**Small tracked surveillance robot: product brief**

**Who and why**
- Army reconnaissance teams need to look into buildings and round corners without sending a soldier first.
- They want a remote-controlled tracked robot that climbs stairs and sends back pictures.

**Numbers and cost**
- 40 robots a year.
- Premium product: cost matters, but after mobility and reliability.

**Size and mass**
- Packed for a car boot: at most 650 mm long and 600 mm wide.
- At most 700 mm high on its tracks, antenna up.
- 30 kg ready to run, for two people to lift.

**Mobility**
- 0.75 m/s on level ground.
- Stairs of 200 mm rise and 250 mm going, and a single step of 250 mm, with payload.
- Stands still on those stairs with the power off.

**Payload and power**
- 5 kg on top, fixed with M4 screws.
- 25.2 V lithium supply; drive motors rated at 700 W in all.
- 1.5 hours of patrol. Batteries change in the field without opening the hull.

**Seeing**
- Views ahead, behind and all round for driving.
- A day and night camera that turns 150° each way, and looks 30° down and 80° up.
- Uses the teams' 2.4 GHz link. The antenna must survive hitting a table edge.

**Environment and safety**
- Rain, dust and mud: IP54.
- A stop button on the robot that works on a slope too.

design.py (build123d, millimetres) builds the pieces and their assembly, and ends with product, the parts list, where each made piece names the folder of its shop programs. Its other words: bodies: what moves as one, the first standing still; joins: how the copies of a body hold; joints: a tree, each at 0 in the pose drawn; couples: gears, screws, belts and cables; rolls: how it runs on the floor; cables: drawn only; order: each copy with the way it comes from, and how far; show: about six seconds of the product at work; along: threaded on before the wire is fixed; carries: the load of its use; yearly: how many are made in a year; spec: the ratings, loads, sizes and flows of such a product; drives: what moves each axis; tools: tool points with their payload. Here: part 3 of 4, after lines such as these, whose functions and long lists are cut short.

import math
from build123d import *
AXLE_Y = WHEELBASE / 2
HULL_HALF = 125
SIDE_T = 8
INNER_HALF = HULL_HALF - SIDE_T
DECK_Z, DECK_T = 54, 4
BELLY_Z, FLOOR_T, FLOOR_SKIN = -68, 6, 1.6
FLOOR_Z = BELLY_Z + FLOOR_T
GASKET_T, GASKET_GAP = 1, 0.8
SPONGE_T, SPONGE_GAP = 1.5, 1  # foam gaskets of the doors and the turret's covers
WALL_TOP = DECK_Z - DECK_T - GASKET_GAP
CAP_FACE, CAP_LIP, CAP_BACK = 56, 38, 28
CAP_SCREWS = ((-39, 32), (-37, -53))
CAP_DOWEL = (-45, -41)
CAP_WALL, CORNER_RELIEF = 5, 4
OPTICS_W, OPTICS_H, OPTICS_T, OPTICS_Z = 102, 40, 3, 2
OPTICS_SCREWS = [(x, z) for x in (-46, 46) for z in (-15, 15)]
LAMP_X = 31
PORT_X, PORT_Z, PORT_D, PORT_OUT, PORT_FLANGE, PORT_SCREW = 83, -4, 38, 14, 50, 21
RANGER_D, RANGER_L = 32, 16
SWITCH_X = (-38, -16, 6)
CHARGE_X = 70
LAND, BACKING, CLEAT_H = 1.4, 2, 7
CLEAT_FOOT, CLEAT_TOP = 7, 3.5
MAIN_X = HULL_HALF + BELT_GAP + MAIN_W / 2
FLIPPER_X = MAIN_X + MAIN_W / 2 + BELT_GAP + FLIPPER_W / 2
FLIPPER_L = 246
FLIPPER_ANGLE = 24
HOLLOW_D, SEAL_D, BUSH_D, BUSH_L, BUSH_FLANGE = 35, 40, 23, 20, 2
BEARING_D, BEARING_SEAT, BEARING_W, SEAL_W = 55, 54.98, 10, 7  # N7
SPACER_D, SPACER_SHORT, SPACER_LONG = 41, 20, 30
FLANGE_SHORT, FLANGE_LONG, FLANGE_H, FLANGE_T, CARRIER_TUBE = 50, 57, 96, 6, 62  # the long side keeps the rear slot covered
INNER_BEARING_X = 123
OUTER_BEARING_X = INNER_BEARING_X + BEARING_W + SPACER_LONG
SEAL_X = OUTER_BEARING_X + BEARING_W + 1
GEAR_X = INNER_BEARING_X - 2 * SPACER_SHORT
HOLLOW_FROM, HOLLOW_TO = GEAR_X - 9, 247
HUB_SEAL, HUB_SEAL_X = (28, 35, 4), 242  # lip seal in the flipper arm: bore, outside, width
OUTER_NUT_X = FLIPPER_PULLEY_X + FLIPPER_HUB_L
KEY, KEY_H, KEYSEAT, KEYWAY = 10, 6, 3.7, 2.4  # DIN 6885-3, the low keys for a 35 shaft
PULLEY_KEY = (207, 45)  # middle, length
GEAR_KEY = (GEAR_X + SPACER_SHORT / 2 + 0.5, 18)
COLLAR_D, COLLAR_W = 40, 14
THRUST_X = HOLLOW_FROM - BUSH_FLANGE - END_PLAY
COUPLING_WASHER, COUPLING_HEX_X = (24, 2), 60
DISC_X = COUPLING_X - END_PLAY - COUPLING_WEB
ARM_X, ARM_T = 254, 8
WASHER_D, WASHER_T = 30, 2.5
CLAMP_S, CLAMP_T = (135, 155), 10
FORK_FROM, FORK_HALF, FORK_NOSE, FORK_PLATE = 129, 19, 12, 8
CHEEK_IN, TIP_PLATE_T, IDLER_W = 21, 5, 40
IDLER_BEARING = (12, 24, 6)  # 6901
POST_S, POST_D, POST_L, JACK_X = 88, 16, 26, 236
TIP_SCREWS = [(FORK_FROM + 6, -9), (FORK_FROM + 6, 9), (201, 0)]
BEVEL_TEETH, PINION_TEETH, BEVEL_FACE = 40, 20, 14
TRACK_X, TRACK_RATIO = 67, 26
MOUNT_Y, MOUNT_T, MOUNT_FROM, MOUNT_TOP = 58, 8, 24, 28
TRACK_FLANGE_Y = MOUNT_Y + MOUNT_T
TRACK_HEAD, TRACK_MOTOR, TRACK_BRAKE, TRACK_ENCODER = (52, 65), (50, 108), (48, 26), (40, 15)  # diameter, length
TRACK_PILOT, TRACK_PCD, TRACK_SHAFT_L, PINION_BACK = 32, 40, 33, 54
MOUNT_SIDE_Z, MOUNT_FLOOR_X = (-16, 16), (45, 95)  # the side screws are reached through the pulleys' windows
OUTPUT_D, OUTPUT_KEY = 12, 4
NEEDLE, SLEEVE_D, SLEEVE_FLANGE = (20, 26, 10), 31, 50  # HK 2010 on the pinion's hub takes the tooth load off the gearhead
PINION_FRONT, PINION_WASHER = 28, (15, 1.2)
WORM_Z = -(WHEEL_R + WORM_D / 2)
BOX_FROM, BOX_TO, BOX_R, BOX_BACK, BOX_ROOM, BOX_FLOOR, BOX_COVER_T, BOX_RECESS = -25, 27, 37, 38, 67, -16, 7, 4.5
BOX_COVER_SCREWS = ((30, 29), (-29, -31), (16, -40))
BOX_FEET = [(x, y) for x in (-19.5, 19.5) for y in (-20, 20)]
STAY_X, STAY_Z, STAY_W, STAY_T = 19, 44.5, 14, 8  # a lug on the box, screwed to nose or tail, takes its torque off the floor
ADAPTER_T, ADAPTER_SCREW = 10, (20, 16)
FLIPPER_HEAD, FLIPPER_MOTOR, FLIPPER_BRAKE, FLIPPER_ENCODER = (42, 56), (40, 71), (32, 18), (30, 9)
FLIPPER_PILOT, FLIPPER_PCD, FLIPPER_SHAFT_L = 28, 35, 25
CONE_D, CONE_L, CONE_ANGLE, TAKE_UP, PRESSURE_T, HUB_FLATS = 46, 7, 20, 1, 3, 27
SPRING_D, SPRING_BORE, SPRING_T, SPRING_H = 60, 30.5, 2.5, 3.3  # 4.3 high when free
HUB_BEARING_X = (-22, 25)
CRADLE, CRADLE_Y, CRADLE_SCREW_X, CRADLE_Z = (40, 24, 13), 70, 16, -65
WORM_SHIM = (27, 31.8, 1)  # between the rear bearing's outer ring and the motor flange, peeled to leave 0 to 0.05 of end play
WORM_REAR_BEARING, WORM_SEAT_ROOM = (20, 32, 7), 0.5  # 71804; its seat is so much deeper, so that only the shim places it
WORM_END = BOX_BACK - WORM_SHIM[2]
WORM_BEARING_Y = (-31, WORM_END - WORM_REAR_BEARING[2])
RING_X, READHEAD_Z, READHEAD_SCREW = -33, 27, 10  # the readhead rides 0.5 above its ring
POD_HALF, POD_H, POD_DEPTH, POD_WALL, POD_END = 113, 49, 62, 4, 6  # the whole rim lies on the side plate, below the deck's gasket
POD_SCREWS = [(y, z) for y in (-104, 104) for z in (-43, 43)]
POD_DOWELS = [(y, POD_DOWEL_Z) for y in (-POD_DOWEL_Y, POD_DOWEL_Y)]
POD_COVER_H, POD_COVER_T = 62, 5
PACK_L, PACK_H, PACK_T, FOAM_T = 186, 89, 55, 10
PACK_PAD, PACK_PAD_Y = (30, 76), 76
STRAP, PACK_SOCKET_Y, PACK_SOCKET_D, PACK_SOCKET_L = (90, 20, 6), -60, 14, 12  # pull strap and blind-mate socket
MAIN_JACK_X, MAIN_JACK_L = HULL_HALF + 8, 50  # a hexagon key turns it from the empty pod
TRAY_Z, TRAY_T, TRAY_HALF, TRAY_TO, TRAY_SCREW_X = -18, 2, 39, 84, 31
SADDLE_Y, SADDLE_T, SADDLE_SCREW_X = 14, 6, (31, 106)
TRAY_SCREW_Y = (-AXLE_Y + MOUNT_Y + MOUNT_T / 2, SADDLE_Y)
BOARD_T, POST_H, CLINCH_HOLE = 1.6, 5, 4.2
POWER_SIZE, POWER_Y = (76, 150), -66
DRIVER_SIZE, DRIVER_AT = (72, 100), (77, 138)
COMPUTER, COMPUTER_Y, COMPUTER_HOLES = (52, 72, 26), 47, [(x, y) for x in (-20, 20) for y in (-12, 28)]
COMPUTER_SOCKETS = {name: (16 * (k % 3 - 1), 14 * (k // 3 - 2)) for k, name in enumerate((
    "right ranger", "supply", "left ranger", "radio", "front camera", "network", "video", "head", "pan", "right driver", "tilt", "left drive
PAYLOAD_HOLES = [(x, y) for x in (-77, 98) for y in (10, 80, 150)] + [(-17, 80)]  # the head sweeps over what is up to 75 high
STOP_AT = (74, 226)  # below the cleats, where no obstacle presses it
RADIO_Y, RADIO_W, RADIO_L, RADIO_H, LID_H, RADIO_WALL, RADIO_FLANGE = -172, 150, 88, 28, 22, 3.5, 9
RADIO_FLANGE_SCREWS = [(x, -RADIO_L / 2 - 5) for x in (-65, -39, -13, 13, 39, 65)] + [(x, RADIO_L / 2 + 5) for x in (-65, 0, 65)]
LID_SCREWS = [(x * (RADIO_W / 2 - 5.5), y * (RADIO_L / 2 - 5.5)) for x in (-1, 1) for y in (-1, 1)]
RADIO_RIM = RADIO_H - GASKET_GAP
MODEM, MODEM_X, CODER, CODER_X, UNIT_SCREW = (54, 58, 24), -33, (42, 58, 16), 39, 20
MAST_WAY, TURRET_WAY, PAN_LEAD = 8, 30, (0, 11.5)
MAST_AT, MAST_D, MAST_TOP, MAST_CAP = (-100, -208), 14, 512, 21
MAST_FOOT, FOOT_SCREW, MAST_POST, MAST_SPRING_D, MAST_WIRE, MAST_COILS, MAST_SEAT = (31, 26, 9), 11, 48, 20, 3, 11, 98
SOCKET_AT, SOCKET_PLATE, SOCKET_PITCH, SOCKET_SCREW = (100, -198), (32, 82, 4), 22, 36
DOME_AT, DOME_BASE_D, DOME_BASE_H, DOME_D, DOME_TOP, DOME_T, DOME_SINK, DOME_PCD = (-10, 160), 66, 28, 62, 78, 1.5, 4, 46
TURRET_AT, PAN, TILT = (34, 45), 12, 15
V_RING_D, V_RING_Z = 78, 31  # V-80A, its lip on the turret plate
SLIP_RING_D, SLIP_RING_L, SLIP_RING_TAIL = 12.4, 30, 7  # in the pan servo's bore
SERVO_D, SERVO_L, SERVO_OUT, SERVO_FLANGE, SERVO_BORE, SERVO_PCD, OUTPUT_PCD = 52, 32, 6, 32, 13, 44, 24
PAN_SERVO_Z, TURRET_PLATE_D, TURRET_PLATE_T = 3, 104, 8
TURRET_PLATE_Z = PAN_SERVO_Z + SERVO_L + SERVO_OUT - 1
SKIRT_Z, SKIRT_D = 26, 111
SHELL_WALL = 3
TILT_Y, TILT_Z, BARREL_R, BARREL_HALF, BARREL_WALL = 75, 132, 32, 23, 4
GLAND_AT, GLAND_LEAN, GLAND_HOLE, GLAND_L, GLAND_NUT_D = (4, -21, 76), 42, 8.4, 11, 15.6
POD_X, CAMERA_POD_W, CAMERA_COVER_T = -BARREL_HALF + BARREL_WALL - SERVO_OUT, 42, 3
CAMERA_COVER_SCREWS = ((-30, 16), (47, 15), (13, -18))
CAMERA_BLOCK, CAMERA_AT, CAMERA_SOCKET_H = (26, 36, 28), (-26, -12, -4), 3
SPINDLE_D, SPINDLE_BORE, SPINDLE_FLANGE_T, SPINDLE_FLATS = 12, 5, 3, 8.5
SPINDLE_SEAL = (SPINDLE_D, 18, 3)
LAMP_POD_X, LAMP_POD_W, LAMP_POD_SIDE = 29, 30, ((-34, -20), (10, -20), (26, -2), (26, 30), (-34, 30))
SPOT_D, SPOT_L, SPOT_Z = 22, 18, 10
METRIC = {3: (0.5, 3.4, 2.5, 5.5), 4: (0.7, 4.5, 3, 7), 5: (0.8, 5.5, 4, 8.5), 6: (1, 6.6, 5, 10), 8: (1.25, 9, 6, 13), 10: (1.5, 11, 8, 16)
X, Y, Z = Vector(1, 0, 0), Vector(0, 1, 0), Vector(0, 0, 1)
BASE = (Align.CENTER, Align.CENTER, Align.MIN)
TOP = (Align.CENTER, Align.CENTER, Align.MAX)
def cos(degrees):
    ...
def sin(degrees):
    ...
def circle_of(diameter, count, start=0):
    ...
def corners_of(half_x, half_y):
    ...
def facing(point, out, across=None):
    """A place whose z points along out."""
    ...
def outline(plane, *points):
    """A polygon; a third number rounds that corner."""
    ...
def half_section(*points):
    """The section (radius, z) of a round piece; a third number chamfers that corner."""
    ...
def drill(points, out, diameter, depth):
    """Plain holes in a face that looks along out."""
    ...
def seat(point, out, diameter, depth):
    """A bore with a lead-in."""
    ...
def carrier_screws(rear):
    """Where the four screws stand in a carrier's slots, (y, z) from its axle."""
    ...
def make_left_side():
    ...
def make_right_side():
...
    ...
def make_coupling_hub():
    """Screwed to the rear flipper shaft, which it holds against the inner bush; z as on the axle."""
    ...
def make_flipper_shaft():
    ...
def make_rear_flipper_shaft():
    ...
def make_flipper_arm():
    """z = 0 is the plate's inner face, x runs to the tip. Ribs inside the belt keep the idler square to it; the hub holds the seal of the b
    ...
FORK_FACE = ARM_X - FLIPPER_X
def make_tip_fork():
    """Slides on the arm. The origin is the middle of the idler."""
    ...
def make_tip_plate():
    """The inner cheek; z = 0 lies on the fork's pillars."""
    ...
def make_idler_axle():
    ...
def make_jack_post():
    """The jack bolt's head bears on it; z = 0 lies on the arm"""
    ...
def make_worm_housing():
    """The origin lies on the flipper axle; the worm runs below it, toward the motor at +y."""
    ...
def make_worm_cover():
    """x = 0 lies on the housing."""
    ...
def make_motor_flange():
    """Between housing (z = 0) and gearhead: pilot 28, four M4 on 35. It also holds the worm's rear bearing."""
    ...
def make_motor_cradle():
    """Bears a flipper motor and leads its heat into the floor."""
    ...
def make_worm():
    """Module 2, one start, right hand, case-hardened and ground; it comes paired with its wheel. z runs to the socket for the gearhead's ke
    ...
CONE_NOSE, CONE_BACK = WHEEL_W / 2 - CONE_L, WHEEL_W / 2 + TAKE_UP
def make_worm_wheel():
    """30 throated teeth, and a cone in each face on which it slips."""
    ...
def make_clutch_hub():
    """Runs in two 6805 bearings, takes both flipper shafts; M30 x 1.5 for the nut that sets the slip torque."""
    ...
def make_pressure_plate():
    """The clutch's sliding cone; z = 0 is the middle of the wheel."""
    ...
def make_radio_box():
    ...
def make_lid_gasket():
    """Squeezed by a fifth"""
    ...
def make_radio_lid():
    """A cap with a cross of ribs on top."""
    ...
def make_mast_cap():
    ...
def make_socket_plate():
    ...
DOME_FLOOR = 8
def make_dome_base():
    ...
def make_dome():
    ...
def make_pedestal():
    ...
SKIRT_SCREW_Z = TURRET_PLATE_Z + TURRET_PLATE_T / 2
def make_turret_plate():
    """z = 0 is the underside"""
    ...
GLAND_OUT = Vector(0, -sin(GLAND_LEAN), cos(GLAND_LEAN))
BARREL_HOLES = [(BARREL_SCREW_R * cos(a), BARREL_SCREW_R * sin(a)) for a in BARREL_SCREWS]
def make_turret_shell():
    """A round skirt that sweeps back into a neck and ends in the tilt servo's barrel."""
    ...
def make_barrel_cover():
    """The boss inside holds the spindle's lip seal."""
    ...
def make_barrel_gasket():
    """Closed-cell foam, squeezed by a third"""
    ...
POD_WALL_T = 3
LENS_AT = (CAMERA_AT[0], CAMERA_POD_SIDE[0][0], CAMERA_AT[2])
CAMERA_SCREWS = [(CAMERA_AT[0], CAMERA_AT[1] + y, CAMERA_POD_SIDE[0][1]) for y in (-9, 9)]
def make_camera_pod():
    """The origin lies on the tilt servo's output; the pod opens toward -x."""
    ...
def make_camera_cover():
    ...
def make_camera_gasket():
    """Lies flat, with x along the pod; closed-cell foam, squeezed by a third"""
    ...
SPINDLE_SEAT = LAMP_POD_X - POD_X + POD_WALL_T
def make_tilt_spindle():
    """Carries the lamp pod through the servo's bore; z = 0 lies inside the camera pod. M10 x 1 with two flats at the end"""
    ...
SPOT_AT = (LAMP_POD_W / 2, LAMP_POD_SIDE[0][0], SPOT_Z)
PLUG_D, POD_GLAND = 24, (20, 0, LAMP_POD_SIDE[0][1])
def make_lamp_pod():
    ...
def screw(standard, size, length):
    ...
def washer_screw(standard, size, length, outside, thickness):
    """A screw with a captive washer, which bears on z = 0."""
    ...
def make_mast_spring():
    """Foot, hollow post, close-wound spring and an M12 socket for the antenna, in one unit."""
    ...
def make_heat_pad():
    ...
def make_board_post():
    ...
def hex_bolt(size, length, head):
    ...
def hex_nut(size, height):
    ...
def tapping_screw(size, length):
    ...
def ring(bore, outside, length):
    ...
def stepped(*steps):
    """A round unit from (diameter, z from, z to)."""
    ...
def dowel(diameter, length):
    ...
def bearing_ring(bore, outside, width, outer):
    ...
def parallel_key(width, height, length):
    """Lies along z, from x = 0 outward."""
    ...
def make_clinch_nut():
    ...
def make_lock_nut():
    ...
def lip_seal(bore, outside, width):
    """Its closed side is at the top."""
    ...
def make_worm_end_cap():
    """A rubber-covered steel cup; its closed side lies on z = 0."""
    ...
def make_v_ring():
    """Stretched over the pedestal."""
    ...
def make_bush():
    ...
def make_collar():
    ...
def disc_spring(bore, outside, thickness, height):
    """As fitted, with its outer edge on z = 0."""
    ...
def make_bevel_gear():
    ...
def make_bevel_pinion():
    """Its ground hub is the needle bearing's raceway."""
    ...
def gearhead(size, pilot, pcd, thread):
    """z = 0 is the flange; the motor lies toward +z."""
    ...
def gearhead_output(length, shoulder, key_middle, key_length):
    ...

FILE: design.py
def motor_case(size):
    with BuildPart() as case:
        revolve(half_section((4.05, 0), (size[0] / 2, 0, 0.5), (size[0] / 2, size[1], 1), (4.05, size[1]), (4.05, size[1] - 14), (size[0] / 2 - 9, size[1] - 14), (size[0] / 2 - 9, 10), (4.05, 10)), Axis.Z)
    return case.part


def motor_rotor(size, head, tail):
    return stepped((8, 13.5 - head[1], size[1] + tail), (size[0] - 19, 10.1, size[1] - 14.1))


def motor_end(size, depth):
    """A brake or encoder on the motor's back."""
    with BuildPart() as end:
        revolve(half_section((0, 0), (size[0] / 2, 0), (size[0] / 2, size[1], 1), (0, size[1])), Axis.Z)
        drill([(0, 0, 0)], -Z, 8.2, depth)
    return end.part


def make_readhead():
    with BuildPart() as head:
        Box(28, 14, 8, align=BASE)
        drill([(x, 0, 8) for x in (-READHEAD_SCREW, READHEAD_SCREW)], Z, METRIC[3][1], 8)
    return head.part


def make_servo_case():
    """z = 0 is the face on the output's side."""
    with BuildPart() as case:
        Cylinder(SERVO_D / 2, SERVO_L, align=TOP)
        drill([(0, 0, 0)], Z, SERVO_FLANGE + 0.1, 4)
        drill([(0, 0, 0)], Z, SERVO_BORE + 3.1, SERVO_L)
        drill([(0, 0, -10)], Z, 26, 6.2)
        for z, out in ((0, Z), (-SERVO_L, -Z)):
            drill([(x, y, z) for x, y in circle_of(SERVO_PCD, 4, 45)], out, 3, 8)
    return case.part


def make_servo_output():
    with BuildPart() as output:
        add(stepped((SERVO_FLANGE, -3.8, SERVO_OUT), (SERVO_BORE + 3, -SERVO_L + 1, 0), (25, -16.1, -10.1)))
        drill([(0, 0, SERVO_OUT)], Z, SERVO_BORE, 2 * SERVO_L)
        drill([(x, y, SERVO_OUT) for x, y in circle_of(OUTPUT_PCD, 4, 45)], Z, 3, 8)
    return output.part


def boxed_unit(size, screws, sockets=()):
    """An electronic unit on z = 0, with M3 holes below and keyed sockets on top."""
    with BuildPart() as unit:
        Box(*size, align=BASE)
        fillet(unit.edges().filter_by(Axis.Z), 2)
        drill([(x, y, 0) for x, y in screws], -Z, 3, 7)
        for x, y in sockets:
            with Locations((x, y, size[2])):
                Box(11, 6, 6, align=BASE)
                with Locations((0, 3, 0)):
                    Box(3, 2, 6, align=BASE)
    return unit.part


def make_battery():
    """A round plug is sunk in its back, and a webbing strap stands on its face."""
    length, width, high = STRAP
    with BuildPart() as pack:
        Box(PACK_L, PACK_H, PACK_T, align=BASE)
        fillet(pack.edges().filter_by(Axis.Z), 8)
        seat((PACK_SOCKET_Y, 0, 0), -Z, 20, 2.5)
        drill([(PACK_SOCKET_Y, 0, 0)], -Z, PACK_SOCKET_D + 0.4, PACK_SOCKET_L + 0.5)
        for inset, mode in ((0, Mode.ADD), (1.2, Mode.SUBTRACT)):
            a, top = length / 2 - 3 * inset, PACK_T + high - inset
            extrude(outline(Plane.XZ, (-a, PACK_T), (a, PACK_T), (a - 12, top), (12 - a, top)), amount=width / 2, both=True, mode=mode)
    return pack.part


def make_push_switch():
    with BuildPart() as switch:
        Box(18, 18, 2, align=BASE)
        Box(13, 13, 4, align=BASE)
        Cylinder(8, 17, align=TOP)
    return switch.part

def make_dome_camera():
    with BuildPart() as camera:
        add(stepped((16, -DOME_FLOOR, 0), (34, 0, 22), (14, 22, 34)))
        with Locations((0, 0, 46)):
            Sphere(16)
    return camera.part


def make_head_camera():
    with BuildPart() as camera:
        Box(*CAMERA_BLOCK)
        with Locations(facing((0, -CAMERA_BLOCK[1] / 2, 0), -Y)):
            Cylinder(8, 3, align=BASE)
        drill([(0, y, -CAMERA_BLOCK[2] / 2) for y in (-9, 9)], -Z, 3, 6)
        with Locations(facing((CAMERA_BLOCK[0] / 2, -CAMERA_AT[1], -CAMERA_AT[2]), X, Y)):
            Box(6, 11, CAMERA_SOCKET_H, align=BASE)  # keyed socket
    return camera.part


def grommet(hole, length, *ways):
    """A sleeve with its collar below z = 0, and a bore (x, y, diameter) for each lead."""
    with BuildPart() as sleeve:
        add(stepped((hole + 4, -1.5, 0), (hole, 0, length)))
        for x, y, bore in ways:
            drill([(x, y, length)], Z, bore, 2 * length)
    return sleeve.part


SLIP_RING_TOP = TURRET_PLATE_Z + 4


def make_slip_ring_case():
    """z = 0 lies on the turret plate."""
    with BuildPart() as case:
        add(stepped((SLIP_RING_D, -SLIP_RING_L, 0), (16, 0, 2)))
        drill([(0, 0, -SLIP_RING_L)], -Z, SLIP_RING_TAIL + 0.1, SLIP_RING_L - 4)
        drill([(0, 0, -10)], Z, 10.2, 6.2)
    return case.part


def make_slip_ring_rotor():
    """Its tail stands in the deck's grommet."""
    return stepped((SLIP_RING_TAIL, -SLIP_RING_TOP - DECK_T - 1.5, -5), (10, -16.1, -10.1))


def make_gland():
    with BuildPart() as gland:
        add(stepped((8, -9, 0), (10, 0, GLAND_L)))
        extrude(hexagon(0, 11), amount=4)
        drill([(0, 0, GLAND_L)], Z, 3.2, GLAND_L + 9)
    return gland.part


# ---------------------------------------------------------------- places
def cleat_corners(stations):
    return [(x + (BACKING + CLEAT_H) * cos(a) - s * CLEAT_TOP / 2 * sin(a), y + (BACKING + CLEAT_H) * sin(a) + s * CLEAT_TOP / 2 * cos(a)) for x, y, a in stations[::4] for s in (-1, 1)]


def stance():
    def turned(points, y, angle):
        return [(y + u * cos(angle) - v * sin(angle), u * sin(angle) + v * cos(angle)) for u, v in points]

    front = turned(cleat_corners(FLIPPER_STATIONS), -AXLE_Y, 180 + FLIPPER_ANGLE) + turned([(u, -v) for u, v in cleat_corners(FLIPPER_STATIONS)], -AXLE_Y, 180 + FLIPPER_ANGLE)
    rear = turned(cleat_corners(MAIN_STATIONS), -AXLE_Y, 0) + turned(cleat_corners(FLIPPER_STATIONS), AXLE_Y, FLIPPER_ANGLE)
    pitch = 0
    for _ in range(4):
        (y0, z0), (y1, z1) = (min(points, key=lambda p: p[1] * cos(pitch) - p[0] * sin(pitch)) for points in (front, [p for p in rear if p[0] > AXLE_Y / 2]))
        pitch = math.degrees(math.atan2(z1 - z0, y1 - y0))
    return pitch, y0 * sin(pitch) - z0 * cos(pitch)


PITCH, RIDE = stance()
HULL = Pos(0, 0, RIDE) * Rot(-PITCH, 0, 0)


def on_hull(point, out=Z, across=None):
    return HULL * facing(point, out, across)


def on_axle(side, y, angle=0):
    """z outward along the axle from the middle of the hull, x at that angle above aft."""
    return on_hull((0, y, 0), X * side, (0, cos(angle), sin(angle)))


def up(z):
    return Pos(0, 0, z)


OVER = Rot(180, 0, 0)
SIDES = (1, -1)  # left, right
ENDS = [(side, y, angle) for y, angle in ((-AXLE_Y, 180 + FLIPPER_ANGLE), (AXLE_Y, FLIPPER_ANGLE)) for side in SIDES]
CORNERS = ("front left", "front right", "rear left", "rear right")
FIXED = [on_axle(side, y) for side, y, angle in ENDS]
TURNING = [on_axle(*end) for end in ENDS]
TIPS = [place * Pos(FLIPPER_L, 0, FLIPPER_X) for place in TURNING]
CAPS = [HULL * Pos(0, -AXLE_Y, 0), HULL * Pos(0, AXLE_Y, 0) * Rot(0, 0, 180)]
FACES = [cap * facing((0, -CAP_FACE, 0), -Y, X) for cap in CAPS]
CLUTCHES = [TURNING[0], TURNING[3]]
WORMS = [cap * facing((0, 0, WORM_Z), Y, Z) for cap in CAPS]
FLANGES = [cap * facing((0, BOX_BACK, WORM_Z), Y, X) for cap in CAPS]
TRACK_DRIVES = [on_hull((side * TRACK_X, -AXLE_Y, 0), Y, X) for side in SIDES]
PINION_TURN = (180 + FLIPPER_ANGLE) * BEVEL_TEETH / PINION_TEETH
PINIONS = [drive * Rot(0, 0, 180 / PINION_TEETH - side * PINION_TURN) for side, drive in zip(SIDES, TRACK_DRIVES)]
PODS = [on_hull((side * HULL_HALF, 0, 0), X * side, Y) for side in SIDES]
GUIDES = [on_hull((side * MAIN_X, 0, way * POD_H), Z * way, Y) for side in SIDES for way in (1, -1)]
DECK = HULL * up(DECK_Z)
RADIO = DECK * Pos(0, RADIO_Y, 0)
MAST = DECK * Pos(*MAST_AT, 0)
DOME = DECK * Pos(*DOME_AT, 0)
PEDESTAL = DECK * Pos(*TURRET_AT, 0)
TURRET = PEDESTAL * Rot(0, 0, PAN)
TILT_SERVO = facing((BARREL_WALL - BARREL_HALF, 0, 0), -X, Y)
BARREL = TURRET * Pos(0, TILT_Y, TILT_Z)
HEAD = BARREL * Rot(TILT, 0, 0)
CAMERA_POD = HEAD * Pos(POD_X, 0, 0)
LAMP_POD = HEAD * Pos(LAMP_POD_X, 0, 0)
SPINDLE = CAMERA_POD * facing((-POD_WALL_T, 0, 0), X, Y)
POWER_BOARD = HULL * Pos(0, POWER_Y, TRAY_Z + TRAY_T + POST_H)
DRIVERS = [HULL * Pos(side * DRIVER_AT[0], DRIVER_AT[1], FLOOR_Z + POST_H) for side in SIDES]
COMPUTER_PLACE = HULL * Pos(0, COMPUTER_Y, TRAY_Z + TRAY_T)


def each(frames, *places):
    """Every place in every frame, frame by frame."""
    return [frame * place for frame in frames for place in places]


def at_height(points, z, out=Z):
    return [facing((x, y, z), out) for x, y in points]


def bearing(name, places):
    return {name + " inner ring": places, name + " outer ring": places}


BOARD_POSTS = each([HULL], *at_height(driver_posts(), FLOOR_Z), *at_height(POWER_POSTS, TRAY_Z + TRAY_T))
PORTS = each(FACES[:1], Pos(-PORT_X, PORT_Z, -CAP_WALL), Pos(PORT_X, PORT_Z, -CAP_WALL))
TRACK_HEADS = each(TRACK_DRIVES, up(TRACK_FLANGE_Y))
TRACK_MOTORS = each(TRACK_HEADS, up(TRACK_HEAD[1]))
SLEEVES = each(TRACK_DRIVES, up(MOUNT_Y) * OVER)
FLIPPER_HEADS = each(FLANGES, up(ADAPTER_T))
FLIPPER_MOTORS = each(FLIPPER_HEADS, up(FLIPPER_HEAD[1]))
GLANDS = [TURRET * facing(GLAND_AT, GLAND_OUT), LAMP_POD * facing(POD_GLAND, -Z, Y)]
BARREL_COVER = BARREL * facing((BARREL_HALF + SPONGE_GAP, 0, 0), X, Y)
CAMERA_COVER = CAMERA_POD * Pos(-CAMERA_POD_W - SPONGE_GAP, 0, 0)
TRACK_KEY, FLIPPER_KEY = (-22, 16), (-18, 12)  # middle from the gearhead's flange, length

PLACES = {
    "Floor": [HULL * up(FLOOR_Z)],
    "Left side": [HULL * Pos(INNER_HALF, 0, 0)],
    "Right side": [HULL * Pos(-INNER_HALF, 0, 0)],
    "Nose": CAPS[:1],
    "Tail": CAPS[1:],
    "Cap dowel": [cap * facing((side * (INNER_HALF - 9), *CAP_DOWEL), X * side) for cap in CAPS for side in SIDES],
    "Cap screw": [cap * facing((side * HULL_HALF, y, z), X * side) for cap in CAPS for side in SIDES for y, z in CAP_SCREWS],
    "Floor screw": each([HULL], *at_height(RIM_SCREWS + SILL_SCREWS, BELLY_Z, -Z)),
    "Optics plate": each(FACES, Pos(0, OPTICS_Z, 0)),
    "Optics screw": each(FACES, *at_height(shifted((0, OPTICS_Z), OPTICS_SCREWS), 0)),
    "Drive camera": each(FACES, Pos(0, OPTICS_Z, 0)),
    "Lamp": each(FACES, Pos(-LAMP_X, OPTICS_Z, 0), Pos(LAMP_X, OPTICS_Z, 0)),
    "Port bezel": PORTS,
    "Port screw": each(PORTS, *at_height(corners_of(PORT_SCREW, PORT_SCREW), CAP_WALL)),
    "Ultrasonic ranger": each(PORTS, up(CAP_WALL + PORT_OUT - RANGER_L)),
    "Push switch": [CAPS[0] * facing(switch_point(x), FACET_OUT, X) for x in SWITCH_X],
    "Stop button": [DECK * Pos(*STOP_AT, 0)],
    "Capped socket": each([DECK], *at_height(SOCKETS, SOCKET_PLATE[2])),
    "Charging socket": [FACES[1] * Pos(CHARGE_X, 0, 0)],
    "Saddle": [HULL * Pos(0, SADDLE_Y, 0) * Rot(0, 0, turn) for turn in (0, 180)],
    "Saddle screw": each([HULL], *at_height(SADDLE_FEET, BELLY_Z, -Z)),
    "Motor mount": [HULL * Pos(0, TRAY_SCREW_Y[0], 0) * Rot(0, 0, turn) for turn in (0, 180)],
    "Mount screw": [on_hull((side * HULL_HALF, TRAY_SCREW_Y[0], z), X * side) for side in SIDES for z in MOUNT_SIDE_Z],
    "Mount foot screw": each([HULL], *at_height(MOUNT_FEET, BELLY_Z, -Z)),
    "Tray": [HULL * up(TRAY_Z)],
    "Clinch nut": each([HULL], *at_height(POWER_POSTS, TRAY_Z, -Z)),
    "Tray screw": each([HULL], *at_height(TRAY_SCREWS, TRAY_Z + TRAY_T)),
    "Power board": [POWER_BOARD],
    "Driver board": DRIVERS,
    "Heat pad": each([HULL], *at_height(HEAT_PADS, FLOOR_Z)),
    "Board post": BOARD_POSTS,
    "Board screw": each(BOARD_POSTS, up(POST_H + BOARD_T)),
    "Computer": [COMPUTER_PLACE],
    "Computer screw": each([HULL], *at_height(COMPUTER_SCREWS, TRAY_Z, -Z)),
    "Battery pod": PODS,
    "Pod screw": each(PODS, *at_height(POD_SCREWS, -SIDE_T, -Z)),
    "Pod dowel": each(PODS, *at_height(POD_DOWELS, -5)),
    "Battery socket": each(PODS, Pos(PACK_SOCKET_Y, 0, 0)),
    "Battery": PODS,
    "Battery pad": each(PODS, *at_height([(-PACK_PAD_Y, 0), (PACK_PAD_Y, 0)], POD_DEPTH - FOAM_T)),
    "Door gasket": each(PODS, up(POD_DEPTH - SPONGE_T)),
    "Pod cover": each(PODS, up(POD_DEPTH)),
    "Pod cover screw": each(PODS, *at_height(POD_SCREWS, POD_DEPTH + POD_COVER_T)),
    "Belt guide": GUIDES,
    "Guide screw": each(GUIDES, *at_height([(x, 0) for x, y in POD_SCREWS if y > 0], GUIDE_H - GUIDE_GROOVE)),
    "Axle jack bolt": [on_hull((side * MAIN_JACK_X, AXLE_Y - FLANGE_LONG - MAIN_JACK_L, 0), -Y, Z) for side in SIDES],
    "Axle jack nut": [on_hull((side * MAIN_JACK_X, POD_HALF, 0), Y, Z) for side in SIDES],
    "Main belt": each(FIXED[:1], up(MAIN_X), up(-MAIN_X)),
    "Main belt cord": each(FIXED[:1], up(MAIN_X), up(-MAIN_X)),
    # axle ends
    "Bearing carrier": each(FIXED[:2], up(HULL_HALF)) + each(FIXED[2:], up(HULL_HALF) * Rot(0, 0, 180)),
    "Carrier screw": [on_hull((side * (HULL_HALF + FLANGE_T), y + u, v), X * side) for side, y, angle in ENDS for u, v in carrier_screws(y > 0)],
    **bearing("Axle bearing", each(TURNING, up(INNER_BEARING_X), up(OUTER_BEARING_X))),
    "Shaft seal": each(FIXED, up(SEAL_X)),
    "Hollow shaft": TURNING,
    "Long spacer": each(TURNING, up(INNER_BEARING_X + BEARING_W)),
    "Short spacer": each(TURNING, up(GEAR_X + SPACER_SHORT)) + each(TURNING[2:], up(GEAR_X)),
    "Bush": each(TURNING, up(HOLLOW_FROM) * OVER, up(HOLLOW_TO)),
    "Inner nut": each(TURNING, up(GEAR_X) * OVER),
    "Outer nut": each(TURNING, up(OUTER_NUT_X)),
    "Pulley key": each(TURNING, Pos(HOLLOW_D / 2 - KEYSEAT, 0, PULLEY_KEY[0])),
    "Gear key": each(TURNING[:2], Pos(HOLLOW_D / 2 - KEYSEAT, 0, GEAR_KEY[0])),
    "Bevel gear": each(TURNING[:2], up(TRACK_X)),
    "Main pulley": each(TURNING, up(MAIN_X)),
    "Flipper pulley": each(TURNING, up(FLIPPER_X)),
    # track drives
    "Track gearhead": TRACK_HEADS,
    "Track gearhead output": each(PINIONS, up(TRACK_FLANGE_Y)),
    "Track motor": TRACK_MOTORS,
    "Track rotor": TRACK_MOTORS,
    "Track brake": each(TRACK_MOTORS, up(TRACK_MOTOR[1])),
    "Track encoder": each(TRACK_MOTORS, up(TRACK_MOTOR[1] + TRACK_BRAKE[1])),
    "Pinion sleeve": SLEEVES,
    "Needle bearing": each(SLEEVES, up(MOUNT_Y - PINION_BACK)),
    "Track gearhead screw": each(TRACK_DRIVES, *at_height(circle_of(TRACK_PCD, 4, 45), PINION_BACK, -Z)),
    "Pinion key": each(PINIONS, Pos(OUTPUT_D / 2 - 2.5, 0, TRACK_FLANGE_Y + TRACK_KEY[0])),
    "Bevel pinion": PINIONS,
    "Pinion screw": each(PINIONS, up(PINION_FRONT) * OVER),
    # flipper drives
    "Worm housing": CAPS,
    "Worm box screw": each(CAPS, *at_height(BOX_FEET, BELLY_Z, -Z)),
    "Stay screw": each(CAPS, facing((STAY_X, STAY_T - CAP_BACK, STAY_Z), Y)),
    "Worm cover": each(CAPS, Pos(BOX_TO, 0, 0)),
    "Worm cover screw": each(CAPS, *[facing((BOX_TO + BOX_COVER_T, y, z), X) for y, z in BOX_COVER_SCREWS]),
    "Worm": WORMS,
    **bearing("Worm front bearing", each(WORMS, up(WORM_BEARING_Y[0]))),
    **bearing("Worm rear bearing", each(WORMS, up(WORM_BEARING_Y[1]))),
    "Worm shim": each(WORMS, up(WORM_END)),
    "Worm end cap": each(CAPS, facing((0, -BOX_R, WORM_Z), -Y)),
    "Worm wheel": [on_axle(side, y, 270) for side, y, angle in (ENDS[0], ENDS[3])],
    "Clutch hub": CLUTCHES,
    **bearing("Hub bearing", each(CLUTCHES, *map(up, HUB_BEARING_X))),
    "Pressure plate": CLUTCHES,
    "Disc spring": each(CLUTCHES, up(CONE_BACK + PRESSURE_T)),
    "Clutch nut": each(CLUTCHES, up(CONE_BACK + PRESSURE_T + SPRING_H)),
    "Encoder ring": each(CLUTCHES, up(RING_X)),
    "Readhead": each(CAPS, facing((BOX_FROM, 0, READHEAD_Z), -X, Y)),
    "Readhead screw": each(CAPS, *[facing((BOX_FROM - 8, y, READHEAD_Z), -X) for y in (-READHEAD_SCREW, READHEAD_SCREW)]),
    "Motor flange": FLANGES,
    "Flange dowel": each(FLANGES, *at_height([(-ADAPTER_SCREW[0], 0), (ADAPTER_SCREW[0], 0)], -5)),
    "Flange screw": each(FLANGES, *at_height(corners_of(*ADAPTER_SCREW), ADAPTER_T)),
    "Flipper gearhead screw": each(FLANGES, *at_height(circle_of(FLIPPER_PCD, 4, 45), 0, -Z)),
    "Flipper gearhead": FLIPPER_HEADS,
    "Flipper gearhead output": each(WORMS, up(BOX_BACK + ADAPTER_T)),
    "Worm key": each(WORMS, Pos(OUTPUT_D / 2 - 2.5, 0, BOX_BACK + ADAPTER_T + FLIPPER_KEY[0])),
    "Flipper motor": FLIPPER_MOTORS,
    "Flipper rotor": FLIPPER_MOTORS,
    "Flipper brake": each(FLIPPER_MOTORS, up(FLIPPER_MOTOR[1])),
    "Flipper encoder": each(FLIPPER_MOTORS, up(FLIPPER_MOTOR[1] + FLIPPER_BRAKE[1])),
    "Motor cradle": each([HULL], *at_height([(0, -CRADLE_Y), (0, CRADLE_Y)], CRADLE_Z)),
    "Cradle screw": each([HULL], *at_height(corners_of(CRADLE_SCREW_X, CRADLE_Y), BELLY_Z, -Z)),
    # flippers
    "Flipper shaft": TURNING[:2],
    "Collar": each(TURNING[:2], up(THRUST_X - COLLAR_W)),
    "Rear flipper shaft": TURNING[2:],
    "Coupling stub": TURNING[2:],
    "Coupling disc": each(TURNING[2:], up(DISC_X)),
    "Coupling hub": TURNING[2:],
    "Coupling screw": each(TURNING[2:], up(COUPLING_HEX_X) * OVER),
    "Hub seal": each(TURNING, up(HUB_SEAL_X)),
    "Flipper arm": each(TURNING, up(ARM_X)),
    "Arm washer": each(TURNING, up(ARM_X + ARM_T - WASHER_T)),
    "Arm screw": each(TURNING, up(ARM_X + ARM_T)),
    "Jack post": each(TURNING, Pos(POST_S, 0, ARM_X)),
    "Jack post screw": each(TURNING, Pos(POST_S, 0, ARM_X + ARM_T)),
    "Fork jack bolt": each(TURNING, facing((POST_S + POST_D / 2 + 5.3, 0, JACK_X), -X)),
    "Fork jack nut": each(TURNING, facing((FORK_FROM, 0, JACK_X), -X)),
    "Tip fork": TIPS,
    "Clamp screw": each(TURNING, *at_height([(s, t) for s in CLAMP_S for t in (-CLAMP_T, CLAMP_T)], ARM_X + ARM_T)),
    "Tip plate": each(TIPS, up(-CHEEK_IN)),
    "Tip plate screw": each(TIPS, *at_height([(s - FLIPPER_L, t) for s, t in TIP_SCREWS], -CHEEK_IN - TIP_PLATE_T, -Z)),
    "Idler axle": TIPS,
    "Idler screw": each(TIPS, up(FORK_FACE), up(-CHEEK_IN - TIP_PLATE_T) * OVER),
    **bearing("Idler bearing", each(TIPS, up(-IDLER_W / 2), up(IDLER_W / 2 - IDLER_BEARING[2]))),
    "Tip idler": TIPS,
    "Flipper belt": each(TURNING, up(FLIPPER_X)),
    "Flipper belt cord": each(TURNING, up(FLIPPER_X)),
    # deck
    "Deck gasket": [HULL * up(WALL_TOP - (GASKET_T - GASKET_GAP) / 2)],
    "Deck": [DECK],
    "Deck screw": each([DECK], *at_height(deck_screws(), 0)),
    "Blanking screw": each([DECK], *at_height(PAYLOAD_HOLES, 0)),
    "Radio box": [RADIO],
    "Radio box screw": each([RADIO], *at_height(RADIO_FLANGE_SCREWS, 3)),
    "Lid gasket": [RADIO * up(RADIO_RIM - (GASKET_T - GASKET_GAP) / 2)],
    "Radio lid": [RADIO * up(RADIO_H)],
    "Lid screw": each([RADIO], *at_height(LID_SCREWS, RADIO_H + LID_H - 3)),
    "Radio modem": [RADIO * Pos(MODEM_X, 0, 0)],
    "Video encoder": [RADIO * Pos(CODER_X, 0, 0)],
    "Unit screw": each([DECK], *at_height(UNIT_SCREWS, -DECK_T, -Z)),
    "Mast spring": [MAST],
    "Foot screw": each([DECK], *at_height(FOOT_SCREWS + DOME_SCREWS, -DECK_T, -Z)),
    "Mast grommet": [MAST * up(-DECK_T)],
    "Antenna": [MAST * up(MAST_SEAT)],
    "Mast cap": [MAST * up(MAST_TOP)],
    "Socket plate": [DECK * Pos(*SOCKET_AT, 0)],
    "Socket plate screw": each([DECK], *at_height(SOCKET_SCREWS, SOCKET_PLATE[2])),
    "Dome base": [DOME],
    "Dome camera": [DOME * up(DOME_FLOOR)],
    "Dome": [DOME * up(DOME_BASE_H - DOME_SINK)],
    # turret
    "Turret grommet": [PEDESTAL * up(-DECK_T)],
    "Pedestal": [PEDESTAL],
    "Pedestal screw": each([DECK], *at_height(PEDESTAL_SCREWS, 4)),
    "Servo case": [PEDESTAL * up(PAN_SERVO_Z + SERVO_L), BARREL * TILT_SERVO],
    "Servo output": [TURRET * up(PAN_SERVO_Z + SERVO_L), HEAD * TILT_SERVO],
    "Servo screw": each([PEDESTAL], *at_height(circle_of(SERVO_PCD, 4, 45), 0, -Z)) + each([BARREL * TILT_SERVO], *at_height(circle_of(SERVO_PCD, 4, 45), BARREL_WALL)),
    "Turret plate": [TURRET * up(TURRET_PLATE_Z)],
    "Turret plate screw": each([TURRET], *at_height(circle_of(OUTPUT_PCD, 4, 45), TURRET_PLATE_Z + 4)),
    "V-ring": [PEDESTAL * up(V_RING_Z)],
    "Slip ring case": [TURRET * up(SLIP_RING_TOP)],
    "Slip ring rotor": [PEDESTAL * up(SLIP_RING_TOP)],
    "Turret shell": [TURRET],
    "Skirt screw": [TURRET * facing((x, y, SKIRT_SCREW_Z), (x, y, 0)) for x, y in circle_of(SKIRT_D + 2, 4, 22.5)],
    "Cable gland": GLANDS,
    "Gland washer": each(GLANDS, up(-SHELL_WALL) * OVER),
    "Gland nut": each(GLANDS, up(-SHELL_WALL - 1.6) * OVER),
    "Barrel gasket": [BARREL_COVER * up(-(SPONGE_T + SPONGE_GAP) / 2)],
    "Barrel cover": [BARREL_COVER],
    "Spindle seal": [BARREL_COVER * up(-SPINDLE_SEAL[2])],
    "Barrel screw": each([BARREL_COVER], *at_height(BARREL_HOLES, 2.5)),
    "Camera pod": [CAMERA_POD],
    "Tilt spindle": [SPINDLE],
    "Spindle screw": each([SPINDLE], *at_height(circle_of(OUTPUT_PCD, 4, 45), -SPINDLE_FLANGE_T, -Z)),
    "Head camera": [CAMERA_POD * Pos(CAMERA_AT)],
    "Camera screw": [CAMERA_POD * facing(point, -Z) for point in CAMERA_SCREWS],
    "Window": [CAMERA_POD * facing(Vector(LENS_AT) - Y * 2, -Y)],
    "Camera gasket": [CAMERA_COVER * facing(((SPONGE_GAP - SPONGE_T) / 2, 0, 0), X, Y)],
    "Camera cover": [CAMERA_COVER],
    "Camera cover screw": [CAMERA_COVER * facing((-CAMERA_COVER_T, y, z), -X) for y, z in CAMERA_COVER_SCREWS],
    "Lamp pod": [LAMP_POD],
    "Spindle nut": [SPINDLE * up(SPINDLE_SEAT + POD_WALL_T)],
    "Spot lamp": [LAMP_POD * facing(SPOT_AT, -Y)],
    "Blanking plug": [LAMP_POD * facing((LAMP_POD_W, 0, 0), X)],
}


def placed(name, shape):
    return [place * shape for place in PLACES[name]]


if __name__ == "__main__":
    assembly = Compound(children=[
        *placed("Floor", make_floor()),  # Floor
        *placed("Left side", make_left_side()),  # Left side
        *placed("Right side", make_right_side()),  # Right side
        *placed("Nose", make_nose()),  # Nose
        *placed("Tail", make_tail()),  # Tail
        *placed("Cap dowel", dowel(6, 16)),  # Cap dowel
        *placed("Cap screw", screw("ISO10642", 4, 16)),  # Cap screw
        *placed("Floor screw", screw("ISO10642", 3, 12)),  # Floor screw
        *placed("Optics plate", make_optics_plate()),  # Optics plate
        *placed("Optics screw", screw("ISO10642", 3, 8)),  # Optics screw
        *placed("Drive camera", stepped((16, -10, 0), (18, 0, 1), (11, 1, 3))),  # Drive camera
        *placed("Lamp", stepped((16, -10, 0), (19, 0, 2), (16, 2, 3))),  # Lamp
        *placed("Port bezel", make_port_bezel()),  # Port bezel
        *placed("Port screw", screw("ISO10642", 3, 10)),  # Port screw
        *placed("Ultrasonic ranger", stepped((RANGER_D, 0, RANGER_L))),  # Ultrasonic ranger
        *placed("Push switch", make_push_switch()),  # Push switch
        *placed("Stop button", stepped((16, -22, 0), (22, 0, 8), (29, 8, 18))),  # Stop button
        *placed("Capped socket", stepped((16, -8, 0), (20, 0, 3), (15, 3, 6), (18, 6, 13))),  # Capped socket
        *placed("Charging socket", stepped((16, -8, 0), (20, 0, 3), (12, 3, 6), (15, 6, 12))),  # Charging socket
        *placed("Saddle", make_saddle()),  # Saddle
        *placed("Saddle screw", screw("ISO10642", 3, 12)),  # Saddle screw
        *placed("Motor mount", make_motor_mount()),  # Motor mount
        *placed("Mount screw", screw("ISO10642", 4, 16)),  # Mount screw
        *placed("Mount foot screw", screw("ISO10642", 4, 12)),  # Mount foot screw
        *placed("Tray", make_tray()),  # Tray
        *placed("Clinch nut", make_clinch_nut()),  # Clinch nut
        *placed("Tray screw", screw("ISO7380", 3, 8)),  # Tray screw
        *placed("Power board", make_power_board()),  # Power board
        *placed("Driver board", make_driver_board()),  # Driver board
        *placed("Heat pad", make_heat_pad()),  # Heat pad
        *placed("Board post", make_board_post()),  # Board post
        *placed("Board screw", screw("ISO4762", 3, 5)),  # Board screw
        *placed("Computer", boxed_unit(COMPUTER, COMPUTER_HOLES, COMPUTER_SOCKETS.values())),  # Computer
        *placed("Computer screw", screw("ISO7380", 3, 8)),  # Computer screw
        *placed("Battery pod", make_battery_pod()),  # Battery pod
        *placed("Pod screw", screw("ISO4762", 4, 16)),  # Pod screw
        *placed("Pod dowel", dowel(3, 10)),  # Pod dowel
        *placed("Battery socket", stepped((12, -SIDE_T - 2, 0), (16, -SIDE_T, 0), (19, 0, 2), (PACK_SOCKET_D, 2, PACK_SOCKET_L))),  # Battery socket
        *placed("Battery", make_battery()),  # Battery
        *placed("Battery pad", make_battery_pad()),  # Battery pad
        *placed("Door gasket", make_door_gasket()),  # Door gasket
        *placed("Pod cover", make_pod_cover()),  # Pod cover
        *placed("Pod cover screw", screw("ISO7380", 4, 12)),  # Pod cover screw
        *placed("Belt guide", make_belt_guide()),  # Belt guide
        *placed("Guide screw", screw("ISO10642", 4, 25)),  # Guide screw
        *placed("Axle jack bolt", screw("ISO4762", 6, MAIN_JACK_L)),  # Axle jack bolt
        *placed("Axle jack nut", hex_nut(6, 5.2)),  # Axle jack nut

        *placed("Main belt", make_main_belt()),  # Main belt
        *placed("Main belt cord", belt_cord(*MAIN_BELT)),  # Main belt cord
        *placed("Bearing carrier", make_bearing_carrier()),  # Bearing carrier
        *placed("Carrier screw", washer_screw("ISO4762", 5, 14, 10, 1)),  # Carrier screw
        *placed("Axle bearing inner ring", bearing_ring(HOLLOW_D, BEARING_D, BEARING_W, False)),  # Axle bearing inner ring
        *placed("Axle bearing outer ring", bearing_ring(HOLLOW_D, BEARING_D, BEARING_W, True)),  # Axle bearing outer ring
        *placed("Shaft seal", lip_seal(SEAL_D, BEARING_D, SEAL_W)),  # Shaft seal
        *placed("Hollow shaft", make_hollow_shaft()),  # Hollow shaft
        *placed("Long spacer", make_long_spacer()),  # Long spacer
        *placed("Short spacer", make_short_spacer()),  # Short spacer
        *placed("Bush", make_bush()),  # Bush
        *placed("Inner nut", make_lock_nut()),  # Inner nut
        *placed("Outer nut", make_lock_nut()),  # Outer nut
        *placed("Pulley key", parallel_key(KEY, KEY_H, PULLEY_KEY[1])),  # Pulley key
        *placed("Gear key", parallel_key(KEY, KEY_H, GEAR_KEY[1])),  # Gear key
        *placed("Bevel gear", make_bevel_gear()),  # Bevel gear
        *placed("Main pulley", make_main_pulley()),  # Main pulley
        *placed("Flipper pulley", make_flipper_pulley()),  # Flipper pulley
        *placed("Track gearhead", gearhead(TRACK_HEAD, TRACK_PILOT, TRACK_PCD, 5)),  # Track gearhead
        *placed("Track gearhead output", gearhead_output(TRACK_SHAFT_L, TRACK_FLANGE_Y - PINION_BACK, *TRACK_KEY)),  # Track gearhead output
        *placed("Track motor", motor_case(TRACK_MOTOR)),  # Track motor
        *placed("Track rotor", motor_rotor(TRACK_MOTOR, TRACK_HEAD, TRACK_BRAKE[1] + 8)),  # Track rotor
        *placed("Track brake", motor_end(TRACK_BRAKE, TRACK_BRAKE[1])),  # Track brake
        *placed("Track encoder", motor_end(TRACK_ENCODER, 10)),  # Track encoder
        *placed("Pinion sleeve", make_pinion_sleeve()),  # Pinion sleeve
        *placed("Needle bearing", ring(*NEEDLE)),  # Needle bearing
        *placed("Track gearhead screw", screw("ISO4762", 5, 20)),  # Track gearhead screw
        *placed("Pinion key", parallel_key(OUTPUT_KEY, OUTPUT_KEY, TRACK_KEY[1])),  # Pinion key
        *placed("Bevel pinion", make_bevel_pinion()),  # Bevel pinion
        *placed("Pinion screw", washer_screw("ISO7380", 5, 16, *PINION_WASHER)),  # Pinion screw
        *placed("Worm housing", make_worm_housing()),  # Worm housing
        *placed("Worm box screw", screw("ISO10642", 5, 14)),  # Worm box screw
        *placed("Stay screw", screw("ISO4762", 4, 16)),  # Stay screw
        *placed("Worm cover", make_worm_cover()),  # Worm cover
        *placed("Worm cover screw", screw("ISO4762", 4, 14)),  # Worm cover screw
        *placed("Worm", make_worm()),  # Worm
        *placed("Worm front bearing inner ring", bearing_ring(12, 28, 8, False)),  # Worm front bearing inner ring
        *placed("Worm front bearing outer ring", bearing_ring(12, 28, 8, True)),  # Worm front bearing outer ring
        *placed("Worm rear bearing inner ring", bearing_ring(*WORM_REAR_BEARING, False)),  # Worm rear bearing inner ring
        *placed("Worm rear bearing outer ring", bearing_ring(*WORM_REAR_BEARING, True)),  # Worm rear bearing outer ring
        *placed("Worm shim", ring(*WORM_SHIM)),  # Worm shim
        *placed("Worm end cap", make_worm_end_cap()),  # Worm end cap
        *placed("Worm wheel", make_worm_wheel()),  # Worm wheel
        *placed("Clutch hub", make_clutch_hub()),  # Clutch hub
        *placed("Hub bearing inner ring", bearing_ring(25, 37, 7, False)),  # Hub bearing inner ring
        *placed("Hub bearing outer ring", bearing_ring(25, 37, 7, True)),  # Hub bearing outer ring
        *placed("Pressure plate", make_pressure_plate()),  # Pressure plate
        *placed("Disc spring", disc_spring(SPRING_BORE, SPRING_D, SPRING_T, SPRING_H)),  # Disc spring
        *placed("Clutch nut", make_lock_nut()),  # Clutch nut
        *placed("Encoder ring", ring(25.04, 39, 6)),  # Encoder ring
        *placed("Readhead", make_readhead()),  # Readhead
        *placed("Readhead screw", screw("ISO4762", 3, 12)),  # Readhead screw
        *placed("Motor flange", make_motor_flange()),  # Motor flange
        *placed("Flange dowel", dowel(3, 10)),  # Flange dowel
        *placed("Flange screw", screw("ISO4762", 4, 16)),  # Flange screw
        *placed("Flipper gearhead screw", screw("ISO10642", 4, 16)),  # Flipper gearhead screw
        *placed("Flipper gearhead", gearhead(FLIPPER_HEAD, FLIPPER_PILOT, FLIPPER_PCD, 4)),  # Flipper gearhead
        *placed("Flipper gearhead output", gearhead_output(FLIPPER_SHAFT_L, 4, *FLIPPER_KEY)),  # Flipper gearhead output
        *placed("Worm key", parallel_key(OUTPUT_KEY, OUTPUT_KEY, FLIPPER_KEY[1])),  # Worm key
        *placed("Flipper motor", motor_case(FLIPPER_MOTOR)),  # Flipper motor
        *placed("Flipper rotor", motor_rotor(FLIPPER_MOTOR, FLIPPER_HEAD, FLIPPER_BRAKE[1] + 6)),  # Flipper rotor
        *placed("Flipper brake", motor_end(FLIPPER_BRAKE, FLIPPER_BRAKE[1])),  # Flipper brake
        *placed("Flipper encoder", motor_end(FLIPPER_ENCODER, 7)),  # Flipper encoder
        *placed("Motor cradle", make_motor_cradle()),  # Motor cradle
        *placed("Cradle screw", screw("ISO10642", 3, 8)),  # Cradle screw
        *placed("Flipper shaft", make_flipper_shaft()),  # Flipper shaft
        *placed("Collar", make_collar()),  # Collar
        *placed("Rear flipper shaft", make_rear_flipper_shaft()),  # Rear flipper shaft
        *placed("Coupling stub", make_coupling_stub()),  # Coupling stub
        *placed("Coupling disc", make_coupling_disc()),  # Coupling disc
        *placed("Coupling hub", make_coupling_hub()),  # Coupling hub
        *placed("Coupling screw", washer_screw("ISO7380", 8, 16, *COUPLING_WASHER)),  # Coupling screw
        *placed("Hub seal", lip_seal(*HUB_SEAL)),  # Hub seal
        *placed("Flipper arm", make_flipper_arm()),  # Flipper arm
        *placed("Arm washer", ring(10.5, WASHER_D, WASHER_T)),  # Arm washer
        *placed("Arm screw", screw("ISO7380", 10, 20)),  # Arm screw
        *placed("Jack post", make_jack_post()),  # Jack post
        *placed("Jack post screw", screw("ISO10642", 6, 20)),  # Jack post screw
        *placed("Fork jack bolt", hex_bolt(8, 50, 5.3)),  # Fork jack bolt
        *placed("Fork jack nut", hex_nut(8, 4)),  # Fork jack nut
        *placed("Tip fork", make_tip_fork()),  # Tip fork
        *placed("Clamp screw", washer_screw("ISO7380", 5, 16, 10, 1)),  # Clamp screw
        *placed("Tip plate", make_tip_plate()),  # Tip plate
        *placed("Tip plate screw", screw("ISO10642", 4, 12)),  # Tip plate screw
        *placed("Idler axle", make_idler_axle()),  # Idler axle
        *placed("Idler screw", screw("ISO10642", 5, 16)),  # Idler screw
        *placed("Idler bearing inner ring", bearing_ring(*IDLER_BEARING, False)),  # Idler bearing inner ring
        *placed("Idler bearing outer ring", bearing_ring(*IDLER_BEARING, True)),  # Idler bearing outer ring
        *placed("Tip idler", make_tip_idler()),  # Tip idler
        *placed("Flipper belt", make_flipper_belt()),  # Flipper belt
        *placed("Flipper belt cord", belt_cord(*FLIPPER_BELT)),  # Flipper belt cord
        *placed("Deck gasket", make_deck_gasket()),  # Deck gasket
        *placed("Deck", make_deck()),  # Deck
        *placed("Deck screw", screw("ISO7380", 3, 10)),  # Deck screw
        *placed("Blanking screw", screw("ISO4026", 4, 4)),  # Blanking screw
        *placed("Radio box", make_radio_box()),  # Radio box
        *placed("Radio box screw", screw("ISO7380", 3, 6)),  # Radio box screw
        *placed("Lid gasket", make_lid_gasket()),  # Lid gasket
        *placed("Radio lid", make_radio_lid()),  # Radio lid
        *placed("Lid screw", screw("ISO4762", 3, 25)),  # Lid screw
        *placed("Radio modem", boxed_unit(MODEM, UNIT_HOLES, [(0, -20), (0, 0)])),  # Radio modem
        *placed("Video encoder", boxed_unit(CODER, UNIT_HOLES, [(0, 0)])),  # Video encoder
        *placed("Unit screw", screw("ISO7380", 3, 10)),  # Unit screw
        *placed("Mast spring", make_mast_spring()),  # Mast spring
        *placed("Foot screw", screw("ISO7380", 4, 10)),  # Foot screw
        *placed("Mast grommet", grommet(MAST_WAY, DECK_T + MAST_FOOT[2] - 0.4, (0, 0, 2.5))),  # Mast grommet
        *placed("Antenna", stepped((12, -12, 0), (MAST_D, 0, MAST_TOP - 6 - MAST_SEAT))),  # Antenna
        *placed("Mast cap", make_mast_cap()),  # Mast cap
        *placed("Socket plate", make_socket_plate()),  # Socket plate
        *placed("Socket plate screw", screw("ISO7380", 3, 8)),  # Socket plate screw
        *placed("Dome base", make_dome_base()),  # Dome base
        *placed("Dome camera", make_dome_camera()),  # Dome camera
        *placed("Dome", make_dome()),  # Dome
        *placed("Turret grommet", grommet(TURRET_WAY, DECK_T, (0, 0, SLIP_RING_TAIL - 0.3), (*PAN_LEAD, 3))),  # Turret grommet
        *placed("Pedestal", make_pedestal()),  # Pedestal
        *placed("Pedestal screw", screw("ISO7380", 4, 8)),  # Pedestal screw
        *placed("Servo case", make_servo_case()),  # Servo case
        *placed("Servo output", make_servo_output()),  # Servo output
        *placed("Servo screw", screw("ISO10642", 3, 10)),  # Servo screw
        *placed("Turret plate", make_turret_plate()),  # Turret plate
        *placed("Turret plate screw", screw("ISO4762", 3, 10)),  # Turret plate screw
        *placed("V-ring", make_v_ring()),  # V-ring
        *placed("Slip ring case", make_slip_ring_case()),  # Slip ring case
        *placed("Slip ring rotor", make_slip_ring_rotor()),  # Slip ring rotor
        *placed("Turret shell", make_turret_shell()),  # Turret shell
        *placed("Skirt screw", screw("ISO10642", 3, 10)),  # Skirt screw
        *placed("Cable gland", make_gland()),  # Cable gland
        *placed("Gland washer", ring(8.4, 15, 1.6)),  # Gland washer
        *placed("Gland nut", hex_nut(8, 4)),  # Gland nut
        *placed("Barrel gasket", make_barrel_gasket()),  # Barrel gasket
        *placed("Barrel cover", make_barrel_cover()),  # Barrel cover
        *placed("Spindle seal", lip_seal(*SPINDLE_SEAL)),  # Spindle seal
        *placed("Barrel screw", tapping_screw(2.2, 9.5)),  # Barrel screw
        *placed("Camera pod", make_camera_pod()),  # Camera pod
        *placed("Tilt spindle", make_tilt_spindle()),  # Tilt spindle
        *placed("Spindle screw", screw("ISO4762", 3, 12)),  # Spindle screw
        *placed("Head camera", make_head_camera()),  # Head camera
        *placed("Camera screw", screw("ISO4762", 3, 12)),  # Camera screw
        *placed("Window", stepped((24, 0, 2))),  # Window
        *placed("Camera gasket", make_camera_gasket()),  # Camera gasket
        *placed("Camera cover", make_camera_cover()),  # Camera cover
        *placed("Camera cover screw", tapping_screw(2.9, 9.5)),  # Camera cover screw
        *placed("Lamp pod", make_lamp_pod()),  # Lamp pod
        *placed("Spindle nut", hex_nut(10, 5)),  # Spindle nut
        *placed("Spot lamp", stepped((SPOT_D, -SPOT_L, 0), (SPOT_D + 2, 0, 2))),  # Spot lamp
        *placed("Blanking plug", stepped((PLUG_D, -POD_WALL_T, 0), (PLUG_D + 3, 0, 1.5))),  # Blanking plug
    ])


# ---------------------------------------------------------------- the product
CHAMPAGNE, TURRET_GREY = "#b9b2a0 paint", "#3a3d4a plastic"
TRACK_UNIT = "DC motor 24 V 200 W with planetary gearbox 26:1, spring-applied brake 24 V 0.6 N m and 500-line encoder"
FLIPPER_UNIT = "DC motor 24 V 150 W with planetary gearbox 43:1, spring-applied brake 24 V 0.1 N m and 500-line encoder"
SERVO_UNIT = "hollow-shaft servo actuator 24 V 10 W, strain wave 50:1, with driver, output bearing and absolute encoder, IP65"
SLIP_RING_UNIT = "capsule slip ring 12.4, 12 ways 2 A, one for video, with keyed plugs"


def thread(male, size, pitch, z0, z1, x=0, y=0):
    return {"male": male, "d": size, "pitch": pitch, "from": [x, y, z0], "to": [x, y, z1]}


def tapped(points, size, z0, z1):
    return [thread(False, size, METRIC[size][0], z0, z1, x, y) for x, y in points]


def made(name, material, finish):
    return {name: {"folder": name.lower().replace(" ", "_"), "material": material, "finish": finish}}


PIECES = {
    **made("Floor", "aluminium 6061-T6", CHAMPAGNE),
    **made("Left side", "aluminium 7075-T6", CHAMPAGNE),
    **made("Right side", "aluminium 7075-T6", CHAMPAGNE),
    **made("Nose", "aluminium 6061-T6", CHAMPAGNE),
    **made("Tail", "aluminium 6061-T6", CHAMPAGNE),
    "Cap dowel": {"bought": "ISO2338 6x16"},
    "Cap screw": {"bought": "ISO10642 M4x16"},
    "Floor screw": {"bought": "ISO10642 M3x12"},
    **made("Optics plate", "aluminium 6061-T6", CHAMPAGNE),
    "Optics screw": {"bought": "ISO10642 M3x8"},
    "Drive camera": {"bought": "panel camera 5 V 0.5 W, 150 degrees wide, M16 x 1, IP67", "finish": "black plastic", "grams": 10, "threads": [thread(True, 16, 1, 0, -10)]},
    "Lamp": {"bought": "panel LED lamp, white, 10 to 32 V 1 W, M16 x 1, IP67", "finish": "white plastic", "grams": 8, "threads": [thread(True, 16, 1, 0, -10)]},
    **made("Port bezel", "aluminium 6061-T6", "white paint"),
    "Port screw": {"bought": "ISO10642 M3x10"},
    "Ultrasonic ranger": {"bought": "ultrasonic ranger 5 V, 40 kHz, IP67", "finish": "black plastic", "grams": 15},
    "Push switch": {"bought": "latching push switch 30 V 5 A, square, M16 x 1, IP65", "finish": "black plastic", "grams": 9, "threads": [thread(True, 16, 1, 0, -17)]},
    "Stop button": {"bought": "emergency stop button, 1 NC 30 V 3 A, M16 x 1, IP65", "finish": "red plastic", "grams": 25, "threads": [thread(True, 16, 1, 0, -10)]},
    "Capped socket": {"bought": "round keyed socket with screw cap, 8 pins 5 A, M16 x 1, IP67", "finish": "chrome", "grams": 18, "threads": [thread(True, 16, 1, 0, -8)]},
    "Charging socket": {"bought": "round bayonet socket with cap, size 12, 2 pins 5 A, M16 x 1, IP67", "finish": "black plastic", "grams": 12, "threads": [thread(True, 16, 1, 0, -8)]},
    **made("Saddle", "aluminium 6061-T6", "aluminium"),
    "Saddle screw": {"bought": "ISO10642 M3x12"},
    **made("Motor mount", "aluminium 6061-T6", "aluminium"),
    "Mount screw": {"bought": "ISO10642 M4x16"},
    "Mount foot screw": {"bought": "ISO10642 M4x12"},
    **made("Tray", "aluminium 5052-H32", "aluminium"),
    "Clinch nut": {"bought": "CLINCH M3"},
    "Tray screw": {"bought": "ISO7380 M3x8"},
    **made("Power board", "FR4", "green plastic"),
    **made("Driver board", "FR4", "green plastic"),
    "Heat pad": {"bought": "self-adhesive thermal gap pad 24 x 20 x 6, 3 W/m K", "finish": "grey rubber", "grams": 9, "material": "silicone"},
    "Board post": {"bought": "hexagon standoff M3 x 5, male and female, aluminium", "finish": "aluminium", "grams": 0.4, "material": "aluminium 6061-T6", "threads": [thread(True, 3, 0.5, 0, -5), thread(False, 3, 0.5, POST_H, POST_H - 4)]},
    "Board screw": {"bought": "ISO4762 M3x5"},
    "Computer": {"bought": "embedded computer with inertial unit, RS-485 and Ethernet, 12 V 8 W", "finish": "black paint", "grams": 130, "threads": tapped(COMPUTER_HOLES, 3, 0, 7)},
    "Computer screw": {"bought": "ISO7380 M3x8"},
    **made("Battery pod", "aluminium 6061-T6", CHAMPAGNE),
    "Pod screw": {"bought": "ISO4762 M4x16"},
    "Pod dowel": {"bought": "ISO2338 3x10"},
    "Battery socket": {"bought": "blind-mate coaxial power socket, 2 poles 40 A, floating insert, M16 x 1, IP67", "finish": "black plastic", "grams": 14, "threads": [thread(True, 16, 1, 0, -SIDE_T)]},
    "Battery": {"bought": "lithium-ion battery pack 7S2P 25.2 V 10 Ah 30 A, with protection board, thermistor, blind-mate plug and pull strap", "finish": "blue plastic", "grams": 1200},
    **made("Battery pad", "foam", "black foam"),
    **made("Door gasket", "foam", "black foam"),
    **made("Pod cover", "aluminium 6061-T6", CHAMPAGNE),
    "Pod cover screw": {"bought": "ISO7380 M4x12"},
    **made("Belt guide", "HDPE", "black plastic"),
    "Guide screw": {"bought": "ISO10642 M4x25"},
    "Axle jack bolt": {"bought": "fully threaded socket cap screw M6 x 50, 12.9", "finish": "blackened steel", "grams": 11, "threads": [thread(True, 6, 1, 0, -MAIN_JACK_L)]},
    "Axle jack nut": {"bought": "ISO4032 M6"},
    **made("Main belt", "rubber NR", "black rubber"),
    "Main belt cord": {"bought": "endless woven aramid band 1320 x 64 x 0.6", "finish": "black rubber", "grams": 56, "flexible": True},
    **made("Bearing carrier", "aluminium 6061-T6", "aluminium"),
    "Carrier screw": {"bought": "socket cap screw M5 x 14 with captive washer 10 x 1, ISO 10644", "finish": "blackened steel", "grams": 4.3, "threads": [thread(True, 5, 0.8, 0, -13)]},
    "Axle bearing inner ring": {"bought": "ball bearing 6907-2RS, 35 x 55 x 10", "finish": "steel", "grams": 28},
    "Axle bearing outer ring": {"bought": "ball bearing 6907-2RS, 35 x 55 x 10", "finish": "steel", "grams": 46},
    "Shaft seal": {"bought": "radial shaft seal 40 x 55 x 7 NBR", "finish": "black rubber", "grams": 14, "material": "rubber NBR"},
    **made("Hollow shaft", "aluminium 7075-T6", "aluminium"),
    **made("Long spacer", "aluminium 6061-T6", "aluminium"),
    **made("Short spacer", "aluminium 6061-T6", "aluminium"),
    "Bush": {"bought": "flanged polymer plain bush 20 x 23 x 22", "finish": "grey plastic", "grams": 4, "material": "acetal (POM)"},
